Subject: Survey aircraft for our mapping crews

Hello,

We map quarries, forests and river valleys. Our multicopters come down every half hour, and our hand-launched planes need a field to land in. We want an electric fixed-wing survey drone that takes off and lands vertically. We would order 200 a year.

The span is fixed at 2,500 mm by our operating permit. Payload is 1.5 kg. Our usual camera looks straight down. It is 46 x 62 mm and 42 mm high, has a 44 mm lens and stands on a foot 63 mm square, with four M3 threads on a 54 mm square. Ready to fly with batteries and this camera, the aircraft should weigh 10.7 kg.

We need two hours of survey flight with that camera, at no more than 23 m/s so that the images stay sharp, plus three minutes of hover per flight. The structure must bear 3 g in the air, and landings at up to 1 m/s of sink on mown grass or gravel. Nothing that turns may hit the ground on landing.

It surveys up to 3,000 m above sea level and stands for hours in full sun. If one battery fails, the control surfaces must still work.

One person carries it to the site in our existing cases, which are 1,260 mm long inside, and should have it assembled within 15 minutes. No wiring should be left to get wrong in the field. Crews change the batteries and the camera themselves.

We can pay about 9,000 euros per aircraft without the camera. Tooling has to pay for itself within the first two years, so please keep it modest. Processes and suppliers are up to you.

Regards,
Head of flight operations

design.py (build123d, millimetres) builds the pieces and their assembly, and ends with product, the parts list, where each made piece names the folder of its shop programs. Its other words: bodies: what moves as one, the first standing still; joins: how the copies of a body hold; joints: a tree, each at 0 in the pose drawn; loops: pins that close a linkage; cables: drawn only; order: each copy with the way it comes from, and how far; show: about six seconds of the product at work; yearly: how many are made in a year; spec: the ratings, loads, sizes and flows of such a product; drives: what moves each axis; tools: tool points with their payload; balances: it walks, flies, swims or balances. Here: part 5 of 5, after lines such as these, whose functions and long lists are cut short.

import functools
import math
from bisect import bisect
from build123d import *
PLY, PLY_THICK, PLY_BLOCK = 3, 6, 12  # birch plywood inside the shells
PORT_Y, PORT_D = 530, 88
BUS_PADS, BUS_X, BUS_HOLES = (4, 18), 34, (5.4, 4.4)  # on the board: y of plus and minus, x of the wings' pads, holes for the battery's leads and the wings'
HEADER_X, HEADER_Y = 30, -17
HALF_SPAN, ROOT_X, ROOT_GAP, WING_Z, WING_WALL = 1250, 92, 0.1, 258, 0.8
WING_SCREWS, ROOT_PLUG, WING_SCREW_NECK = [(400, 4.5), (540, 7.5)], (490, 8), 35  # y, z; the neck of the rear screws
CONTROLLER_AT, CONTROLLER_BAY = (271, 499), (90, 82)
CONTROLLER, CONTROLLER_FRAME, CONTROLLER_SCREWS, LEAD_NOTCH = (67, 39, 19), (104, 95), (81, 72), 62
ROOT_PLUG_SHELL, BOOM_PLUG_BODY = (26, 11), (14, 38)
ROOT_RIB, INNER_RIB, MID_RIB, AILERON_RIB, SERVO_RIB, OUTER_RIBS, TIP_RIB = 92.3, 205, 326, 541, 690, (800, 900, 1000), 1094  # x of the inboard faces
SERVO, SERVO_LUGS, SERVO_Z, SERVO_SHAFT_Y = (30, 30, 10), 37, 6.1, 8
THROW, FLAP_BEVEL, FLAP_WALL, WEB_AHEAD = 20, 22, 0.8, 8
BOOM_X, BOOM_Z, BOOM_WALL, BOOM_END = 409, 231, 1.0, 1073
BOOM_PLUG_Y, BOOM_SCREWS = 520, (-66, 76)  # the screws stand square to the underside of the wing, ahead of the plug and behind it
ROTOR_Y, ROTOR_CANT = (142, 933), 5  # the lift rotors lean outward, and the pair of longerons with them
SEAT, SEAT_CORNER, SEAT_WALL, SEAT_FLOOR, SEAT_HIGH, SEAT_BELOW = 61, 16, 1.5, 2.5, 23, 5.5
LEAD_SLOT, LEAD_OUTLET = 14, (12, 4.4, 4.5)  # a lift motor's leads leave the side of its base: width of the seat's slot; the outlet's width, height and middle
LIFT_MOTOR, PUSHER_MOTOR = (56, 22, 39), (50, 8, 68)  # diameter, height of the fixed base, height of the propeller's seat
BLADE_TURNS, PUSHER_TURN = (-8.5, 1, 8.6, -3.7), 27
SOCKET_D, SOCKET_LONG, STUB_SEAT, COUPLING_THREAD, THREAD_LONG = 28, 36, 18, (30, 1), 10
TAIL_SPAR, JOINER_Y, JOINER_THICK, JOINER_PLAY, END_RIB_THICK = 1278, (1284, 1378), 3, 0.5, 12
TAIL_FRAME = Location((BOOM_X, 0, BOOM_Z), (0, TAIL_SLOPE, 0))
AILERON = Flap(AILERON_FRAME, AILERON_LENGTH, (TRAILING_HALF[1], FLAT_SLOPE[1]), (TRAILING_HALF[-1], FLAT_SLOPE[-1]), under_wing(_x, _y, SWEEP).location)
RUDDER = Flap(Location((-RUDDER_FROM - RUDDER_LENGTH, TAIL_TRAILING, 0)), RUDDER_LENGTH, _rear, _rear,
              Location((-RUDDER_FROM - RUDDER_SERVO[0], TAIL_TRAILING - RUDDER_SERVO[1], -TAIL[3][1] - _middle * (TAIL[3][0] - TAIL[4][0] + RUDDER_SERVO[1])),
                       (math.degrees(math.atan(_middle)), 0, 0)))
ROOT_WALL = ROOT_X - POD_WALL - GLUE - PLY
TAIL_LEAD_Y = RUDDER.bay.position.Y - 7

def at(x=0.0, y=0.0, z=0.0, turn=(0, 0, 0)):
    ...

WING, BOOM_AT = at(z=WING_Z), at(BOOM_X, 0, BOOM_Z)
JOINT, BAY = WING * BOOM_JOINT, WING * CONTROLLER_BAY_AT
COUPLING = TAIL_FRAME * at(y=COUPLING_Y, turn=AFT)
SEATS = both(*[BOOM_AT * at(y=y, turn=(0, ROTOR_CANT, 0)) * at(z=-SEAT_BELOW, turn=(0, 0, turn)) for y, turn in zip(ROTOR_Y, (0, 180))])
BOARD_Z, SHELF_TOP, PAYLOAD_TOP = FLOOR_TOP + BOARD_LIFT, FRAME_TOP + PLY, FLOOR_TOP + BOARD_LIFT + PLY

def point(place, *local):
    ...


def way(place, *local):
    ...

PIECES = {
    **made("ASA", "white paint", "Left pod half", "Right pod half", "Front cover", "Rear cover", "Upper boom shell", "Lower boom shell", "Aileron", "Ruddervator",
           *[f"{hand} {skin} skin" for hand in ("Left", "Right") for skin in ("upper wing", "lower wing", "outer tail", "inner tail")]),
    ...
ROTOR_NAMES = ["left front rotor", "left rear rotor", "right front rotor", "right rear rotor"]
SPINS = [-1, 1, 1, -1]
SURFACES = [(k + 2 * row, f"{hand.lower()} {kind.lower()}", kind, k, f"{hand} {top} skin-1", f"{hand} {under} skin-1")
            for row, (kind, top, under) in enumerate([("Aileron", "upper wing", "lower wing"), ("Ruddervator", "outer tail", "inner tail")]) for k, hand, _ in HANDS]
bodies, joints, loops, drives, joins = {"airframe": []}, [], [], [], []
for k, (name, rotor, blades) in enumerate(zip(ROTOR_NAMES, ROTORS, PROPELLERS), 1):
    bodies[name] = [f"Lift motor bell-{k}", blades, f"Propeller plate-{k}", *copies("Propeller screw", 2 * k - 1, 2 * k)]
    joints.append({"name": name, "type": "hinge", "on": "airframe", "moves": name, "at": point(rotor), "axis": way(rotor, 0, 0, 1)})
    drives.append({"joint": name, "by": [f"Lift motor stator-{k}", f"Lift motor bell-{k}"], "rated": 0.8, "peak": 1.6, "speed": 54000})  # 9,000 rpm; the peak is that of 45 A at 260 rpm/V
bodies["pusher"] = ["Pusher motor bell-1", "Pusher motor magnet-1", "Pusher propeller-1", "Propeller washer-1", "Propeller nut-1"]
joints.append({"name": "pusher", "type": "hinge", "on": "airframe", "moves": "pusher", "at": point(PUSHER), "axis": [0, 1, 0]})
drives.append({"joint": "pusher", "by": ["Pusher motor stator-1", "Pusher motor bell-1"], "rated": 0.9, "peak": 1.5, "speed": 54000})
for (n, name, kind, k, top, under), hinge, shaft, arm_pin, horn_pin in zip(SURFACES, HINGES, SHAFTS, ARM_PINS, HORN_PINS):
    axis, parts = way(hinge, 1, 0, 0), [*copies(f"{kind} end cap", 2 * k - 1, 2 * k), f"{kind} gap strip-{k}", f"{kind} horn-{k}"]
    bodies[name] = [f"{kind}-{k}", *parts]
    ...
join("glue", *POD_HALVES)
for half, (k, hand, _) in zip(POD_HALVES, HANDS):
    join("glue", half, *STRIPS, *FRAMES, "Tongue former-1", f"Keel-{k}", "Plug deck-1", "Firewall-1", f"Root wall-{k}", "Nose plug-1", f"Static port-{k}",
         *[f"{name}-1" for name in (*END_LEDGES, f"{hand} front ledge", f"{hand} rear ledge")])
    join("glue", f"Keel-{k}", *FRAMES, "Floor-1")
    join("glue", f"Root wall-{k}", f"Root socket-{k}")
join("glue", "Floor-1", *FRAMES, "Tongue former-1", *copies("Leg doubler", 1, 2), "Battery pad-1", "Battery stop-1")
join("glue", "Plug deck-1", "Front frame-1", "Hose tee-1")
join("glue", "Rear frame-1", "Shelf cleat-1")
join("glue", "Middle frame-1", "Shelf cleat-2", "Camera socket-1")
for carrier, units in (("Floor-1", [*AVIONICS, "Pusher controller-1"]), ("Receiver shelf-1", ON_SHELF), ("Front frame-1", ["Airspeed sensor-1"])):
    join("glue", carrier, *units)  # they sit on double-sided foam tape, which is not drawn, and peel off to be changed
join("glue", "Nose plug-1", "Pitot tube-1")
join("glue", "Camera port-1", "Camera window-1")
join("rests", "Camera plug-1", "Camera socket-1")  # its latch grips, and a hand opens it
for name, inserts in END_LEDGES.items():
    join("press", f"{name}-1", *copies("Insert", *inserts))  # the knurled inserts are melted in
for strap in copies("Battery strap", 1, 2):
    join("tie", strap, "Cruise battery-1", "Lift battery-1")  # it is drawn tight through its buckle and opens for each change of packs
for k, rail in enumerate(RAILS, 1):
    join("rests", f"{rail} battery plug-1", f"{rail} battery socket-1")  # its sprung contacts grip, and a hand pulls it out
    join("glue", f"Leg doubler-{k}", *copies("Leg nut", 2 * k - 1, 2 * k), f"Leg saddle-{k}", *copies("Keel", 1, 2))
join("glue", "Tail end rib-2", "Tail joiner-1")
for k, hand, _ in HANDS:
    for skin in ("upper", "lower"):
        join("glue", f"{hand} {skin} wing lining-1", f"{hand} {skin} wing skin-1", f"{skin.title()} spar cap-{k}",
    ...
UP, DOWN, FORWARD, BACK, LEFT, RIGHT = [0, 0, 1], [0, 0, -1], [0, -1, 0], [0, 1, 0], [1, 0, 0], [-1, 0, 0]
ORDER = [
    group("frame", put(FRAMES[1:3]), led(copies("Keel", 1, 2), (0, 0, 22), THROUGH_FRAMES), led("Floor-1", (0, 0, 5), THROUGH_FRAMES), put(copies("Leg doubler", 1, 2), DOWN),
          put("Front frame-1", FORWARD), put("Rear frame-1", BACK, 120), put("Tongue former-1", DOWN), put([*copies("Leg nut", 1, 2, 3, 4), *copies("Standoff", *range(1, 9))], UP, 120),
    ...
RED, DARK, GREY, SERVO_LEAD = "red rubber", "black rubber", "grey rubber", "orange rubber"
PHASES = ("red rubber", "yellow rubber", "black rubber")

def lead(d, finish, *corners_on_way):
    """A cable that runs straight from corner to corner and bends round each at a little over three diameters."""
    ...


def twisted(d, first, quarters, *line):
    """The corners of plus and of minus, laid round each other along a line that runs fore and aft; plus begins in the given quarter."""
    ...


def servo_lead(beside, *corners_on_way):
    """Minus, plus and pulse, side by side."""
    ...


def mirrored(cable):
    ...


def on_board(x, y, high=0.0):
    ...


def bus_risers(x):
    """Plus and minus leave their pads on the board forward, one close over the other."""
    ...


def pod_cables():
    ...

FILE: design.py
def side_cables():
    """From the board out through the left wing, its boom and its half of the tail."""
    wing = lambda x, y, z: (x, y, WING_Z + z)
    boom = lambda x, y, z: (BOOM_X + x, y, BOOM_Z + z)
    socket, plug, (y, z) = ROOT_WALL - 7, ROOT_RIB + PLY + 7, ROOT_PLUG
    near, far = [CONTROLLER_AT[0] + side * CONTROLLER[0] / 2 for side in (-1, 1)]
    controllers, inlet = [CONTROLLER_AT[1] + side * (CONTROLLER[1] + 0.6) / 2 for side in (-1, 1)], BOOM_X - BOOM_PLUG_BODY[0] / 2
    cables = [lead(3.5, GREY, on_board(HEADER_X + 4, HEADER_Y, 8), on_board(HEADER_X + 4, HEADER_Y, 20), (41, 603.5, 193), (57, 594, 185), (72, 545, 183), (69.5, y, 196), wing(69.5, y, z), wing(socket, y, z))]
    pair = twisted(5.5, 3, 4, (44, 616, 200), (57, 598, 198), (62, 560, 198), (62, 528, 198))
    for finish, side, riser, strand in zip((RED, DARK), (-1, 1), bus_risers(BUS_X), pair):
        cables.append(lead(5.5, finish, *riser, *strand, (62, y + 9 * side, 198 + 3.5 * side), wing(62, y + 9 * side, z), wing(socket, y + 9 * side, z)))
        cables += [lead(3.5, finish, wing(plug, y + 9 * side, z), wing(plug + 15, y + 9 * side, z), wing(near - 30, middle + 8 * side, 7 + 2 * side), wing(near, middle + 8 * side, 7 + 2 * side))
                   for middle in controllers]
    for middle, end, seat in zip(controllers, (-1, 1), SEATS):
        cables.append(lead(2, SERVO_LEAD, wing(plug, y + end, z), wing(plug + 15, y + end, z), wing(near - 30, middle, 5), wing(near, middle, 5)))
        for finish, k in zip(PHASES, (-1, 0, 1)):
            pin, outlet = BOOM_PLUG_Y + 12 * end + 4 * k, seat * at(-end * 3.6 * k, 0, SEAT_FLOOR + LEAD_OUTLET[2])
            cables += [lead(3.5, finish, wing(far, middle + 3.6 * k, 6), wing(MID_RIB + 14, middle + 3.6 * k, 6), wing(inlet - 12, pin, 1), wing(inlet, pin, 1)),
                       lead(3.5, finish, point(JOINT, 3.6 * k, end * BOOM_PLUG_BODY[1] / 2, -18), point(JOINT, 3.6 * k, end * 100, -18),
                            point(outlet, 0, 60), point(outlet, 0, LIFT_MOTOR[0] / 2 - 4))]
    bay, tail_bay, rear = WING * AILERON.bay, TAIL_FRAME * RUDDER.bay, ROTOR_Y[1]
    return [*cables,
            *servo_lead(UP, wing(plug, y, z + 2), wing(INNER_RIB + 6, y, 13), wing(near - 6, y, 18), wing(far + 3, y, 18), wing(MID_RIB - 2, y, 13), wing(inlet - 12, 487, 8), wing(BOOM_X + 20, 487, 8),
                        wing(AILERON_RIB, 525, 7.5), wing(SERVO_RIB, 548, 4), point(bay, -36, 0, SERVO_Z), point(bay, -SERVO[0] / 2, 0, SERVO_Z)),
            *servo_lead(UP, wing(plug, y, z - 2), wing(INNER_RIB + 6, y + 9, 13), wing(near - 6, y + 9, 18), wing(far + 3, y + 9, 18), wing(MID_RIB - 2, y + 11, 12), wing(inlet - 12, BOOM_PLUG_Y, 1), wing(inlet, BOOM_PLUG_Y, 1)),
            *servo_lead(LEFT, point(JOINT, 0, BOOM_PLUG_BODY[1] / 2, -21), point(JOINT, 0, 100, -21), boom(6, 700, -11.4), boom(6, rear - 14, -11.4), boom(0, rear + 8, -11.4), boom(0, rear + 26, -7.6), boom(0, rear + 45, -7.6), boom(0, rear + 80, 0),
                        point(COUPLING, 0, 0, -STUB_SEAT)),
            *servo_lead(way(TAIL_FRAME, 0, 0, 1), point(COUPLING, 0, 0, 0.3), point(COUPLING, 0, 0, 20), point(TAIL_FRAME, 0, TAIL_SPAR - 15, 7.7), point(TAIL_FRAME, 0, TAIL_SPAR + 8, 7.7),
                        point(TAIL_FRAME, 0, TAIL_LEAD_Y, 0), point(tail_bay, SERVO[0] / 2, -7, SERVO_Z))]


FLIGHT = {name: 1440 * spin for name, spin in zip(ROTOR_NAMES, SPINS)}
product = {
    "name": "Fixed-wing VTOL survey aircraft, 2,500 mm span",
    "yearly": 200,
    "pieces": PIECES, "bodies": bodies, "joins": joins, "joints": joints, "loops": loops, "drives": drives, "order": ORDER,
    # Lift rail, 44.4 V, 50 A in hover and 180 A for seconds: the 12-cell lift pack, the lift plug, the 200 A fuse, power monitor 1, the distribution board,
    #   the root plugs (90 A each), four 60 A controllers. Each feeds its lift motor by three leads through the boom plug. The motors run sensorless, and have no brake.
    # Cruise rail, 22.2 V, 12 A in cruise and 80 A at most: the cruise pack, its smaller plug, the 100 A fuse, power monitor 2, the 120 A controller, three leads to the pusher motor.
    # Parking: the pusher's controller feeds the motor's encoder with 5 V and reads it, by a lead of six cores through cross mount and firewall. Whenever its pulse is at idle, as in all of take-off,
    #   hover and landing, it brakes the propeller, turns it the shorter way to level and holds it there with up to 10 A. The level angle is stored once, when the motor is fitted.
    # Standby: if the cruise pack fails, the standby converter feeds this controller from the lift bus, by a 5 A fuse on the board, and a diode and a 10 A fuse at the controller's end of its lead,
    #   which are not drawn. The autopilot sets the pusher to idle when monitor 2 reads under 15 V, and the controller's own low-voltage cut-off is switched off.
    # Both leads of a rail pass its monitor. They have 10 square millimetres on the lift rail, 6 to each wing, on the cruise rail and to the pusher, and 2.5 to a lift controller and its motor.
    #   Behind the monitors each pair is twisted, which keeps its field off the compass. The leads of sockets, fuses and monitors end in bolted lugs.
    # Servo rail, 6 V, 8 A, from either battery: from each monitor a 5 A fuse and a minus lead to a regulator, whose ideal diode lets the other carry on alone; the board, with a resettable
    #   2.6 A fuse for each wing, the root plugs, the aileron servos, and through boom and tail plugs the ruddervator servos. The camera has its own resettable 1.5 A fuse on the board.
    # Logic rail, 5 V, 3 A: either power monitor, the flight controller, and from its ports the radio, the receiver, the satellite receiver and the airspeed sensor (I2C).
    #   Heading comes from the compass in the satellite receiver; the flight controller's own, which lies over the lift bus, is switched off.
    # Ground: servos and logic have a ground of their own, which meets each battery's minus at one place only, its power monitor. On the board it is cut off from the lift bus,
    #   and the five controllers take their pulses through opto-couplers. So no thin lead lies beside a main minus, and none carries motor current, even with that minus open.
    # Pulse outputs: 1 ailerons, 2 and 4 ruddervators, 5 to 8 lift controllers, all by the board and the root plugs; 3 the pusher's controller. One more fires the camera, by the board and the camera's plug.
    # Stop: the safety switch outside the nose blocks all pulse outputs at the flight controller, whereupon the five controllers cut their motors; it is released last, with the covers on.
    #   Pulling the two battery plugs, just behind it under the front cover, is the hard disconnect. With only one of them out, the pusher can still turn.
    # The leads from the regulators, those of the avionics, the camera, the standby converter, the encoder and the antennas, and those that carry pulses to a controller, have two cores or more and are drawn as one
    # Motors, controllers and servos have small plugs in their leads, which are not drawn
    "cables": [*pod_cables(), *side_cables(), *map(mirrored, side_cables())],
    "tools": [{"on": "Camera-1", "at": [0, PORT_Y, PAYLOAD_TOP], "payload_kg": 1.5}],
    "balances": True,
    "show": [{"move": {"pusher": PUSHER_TURN, "left aileron": THROW, "right aileron": -THROW, "left ruddervator": THROW, "right ruddervator": THROW}, "seconds": 0.6},
             {"move": {"left aileron": -THROW, "right aileron": THROW, "left ruddervator": -THROW, "right ruddervator": -THROW}, "seconds": 0.8},
             {"move": {**FLIGHT, **{name: 0 for _, name, *_ in SURFACES}}, "seconds": 1.8, "steady": True},
             {"move": {**{name: 1.75 * turn for name, turn in FLIGHT.items()}, "pusher": 1080}, "seconds": 1.4, "steady": True},
             {"move": {"pusher": 2520, "left aileron": 12, "right aileron": -12, "left ruddervator": 8, "right ruddervator": 8}, "seconds": 1.6, "steady": True}],
    "spec": {"grams": 10700, "size": [2 * HALF_SPAN, 1440, None], "volts": 44.4},
}
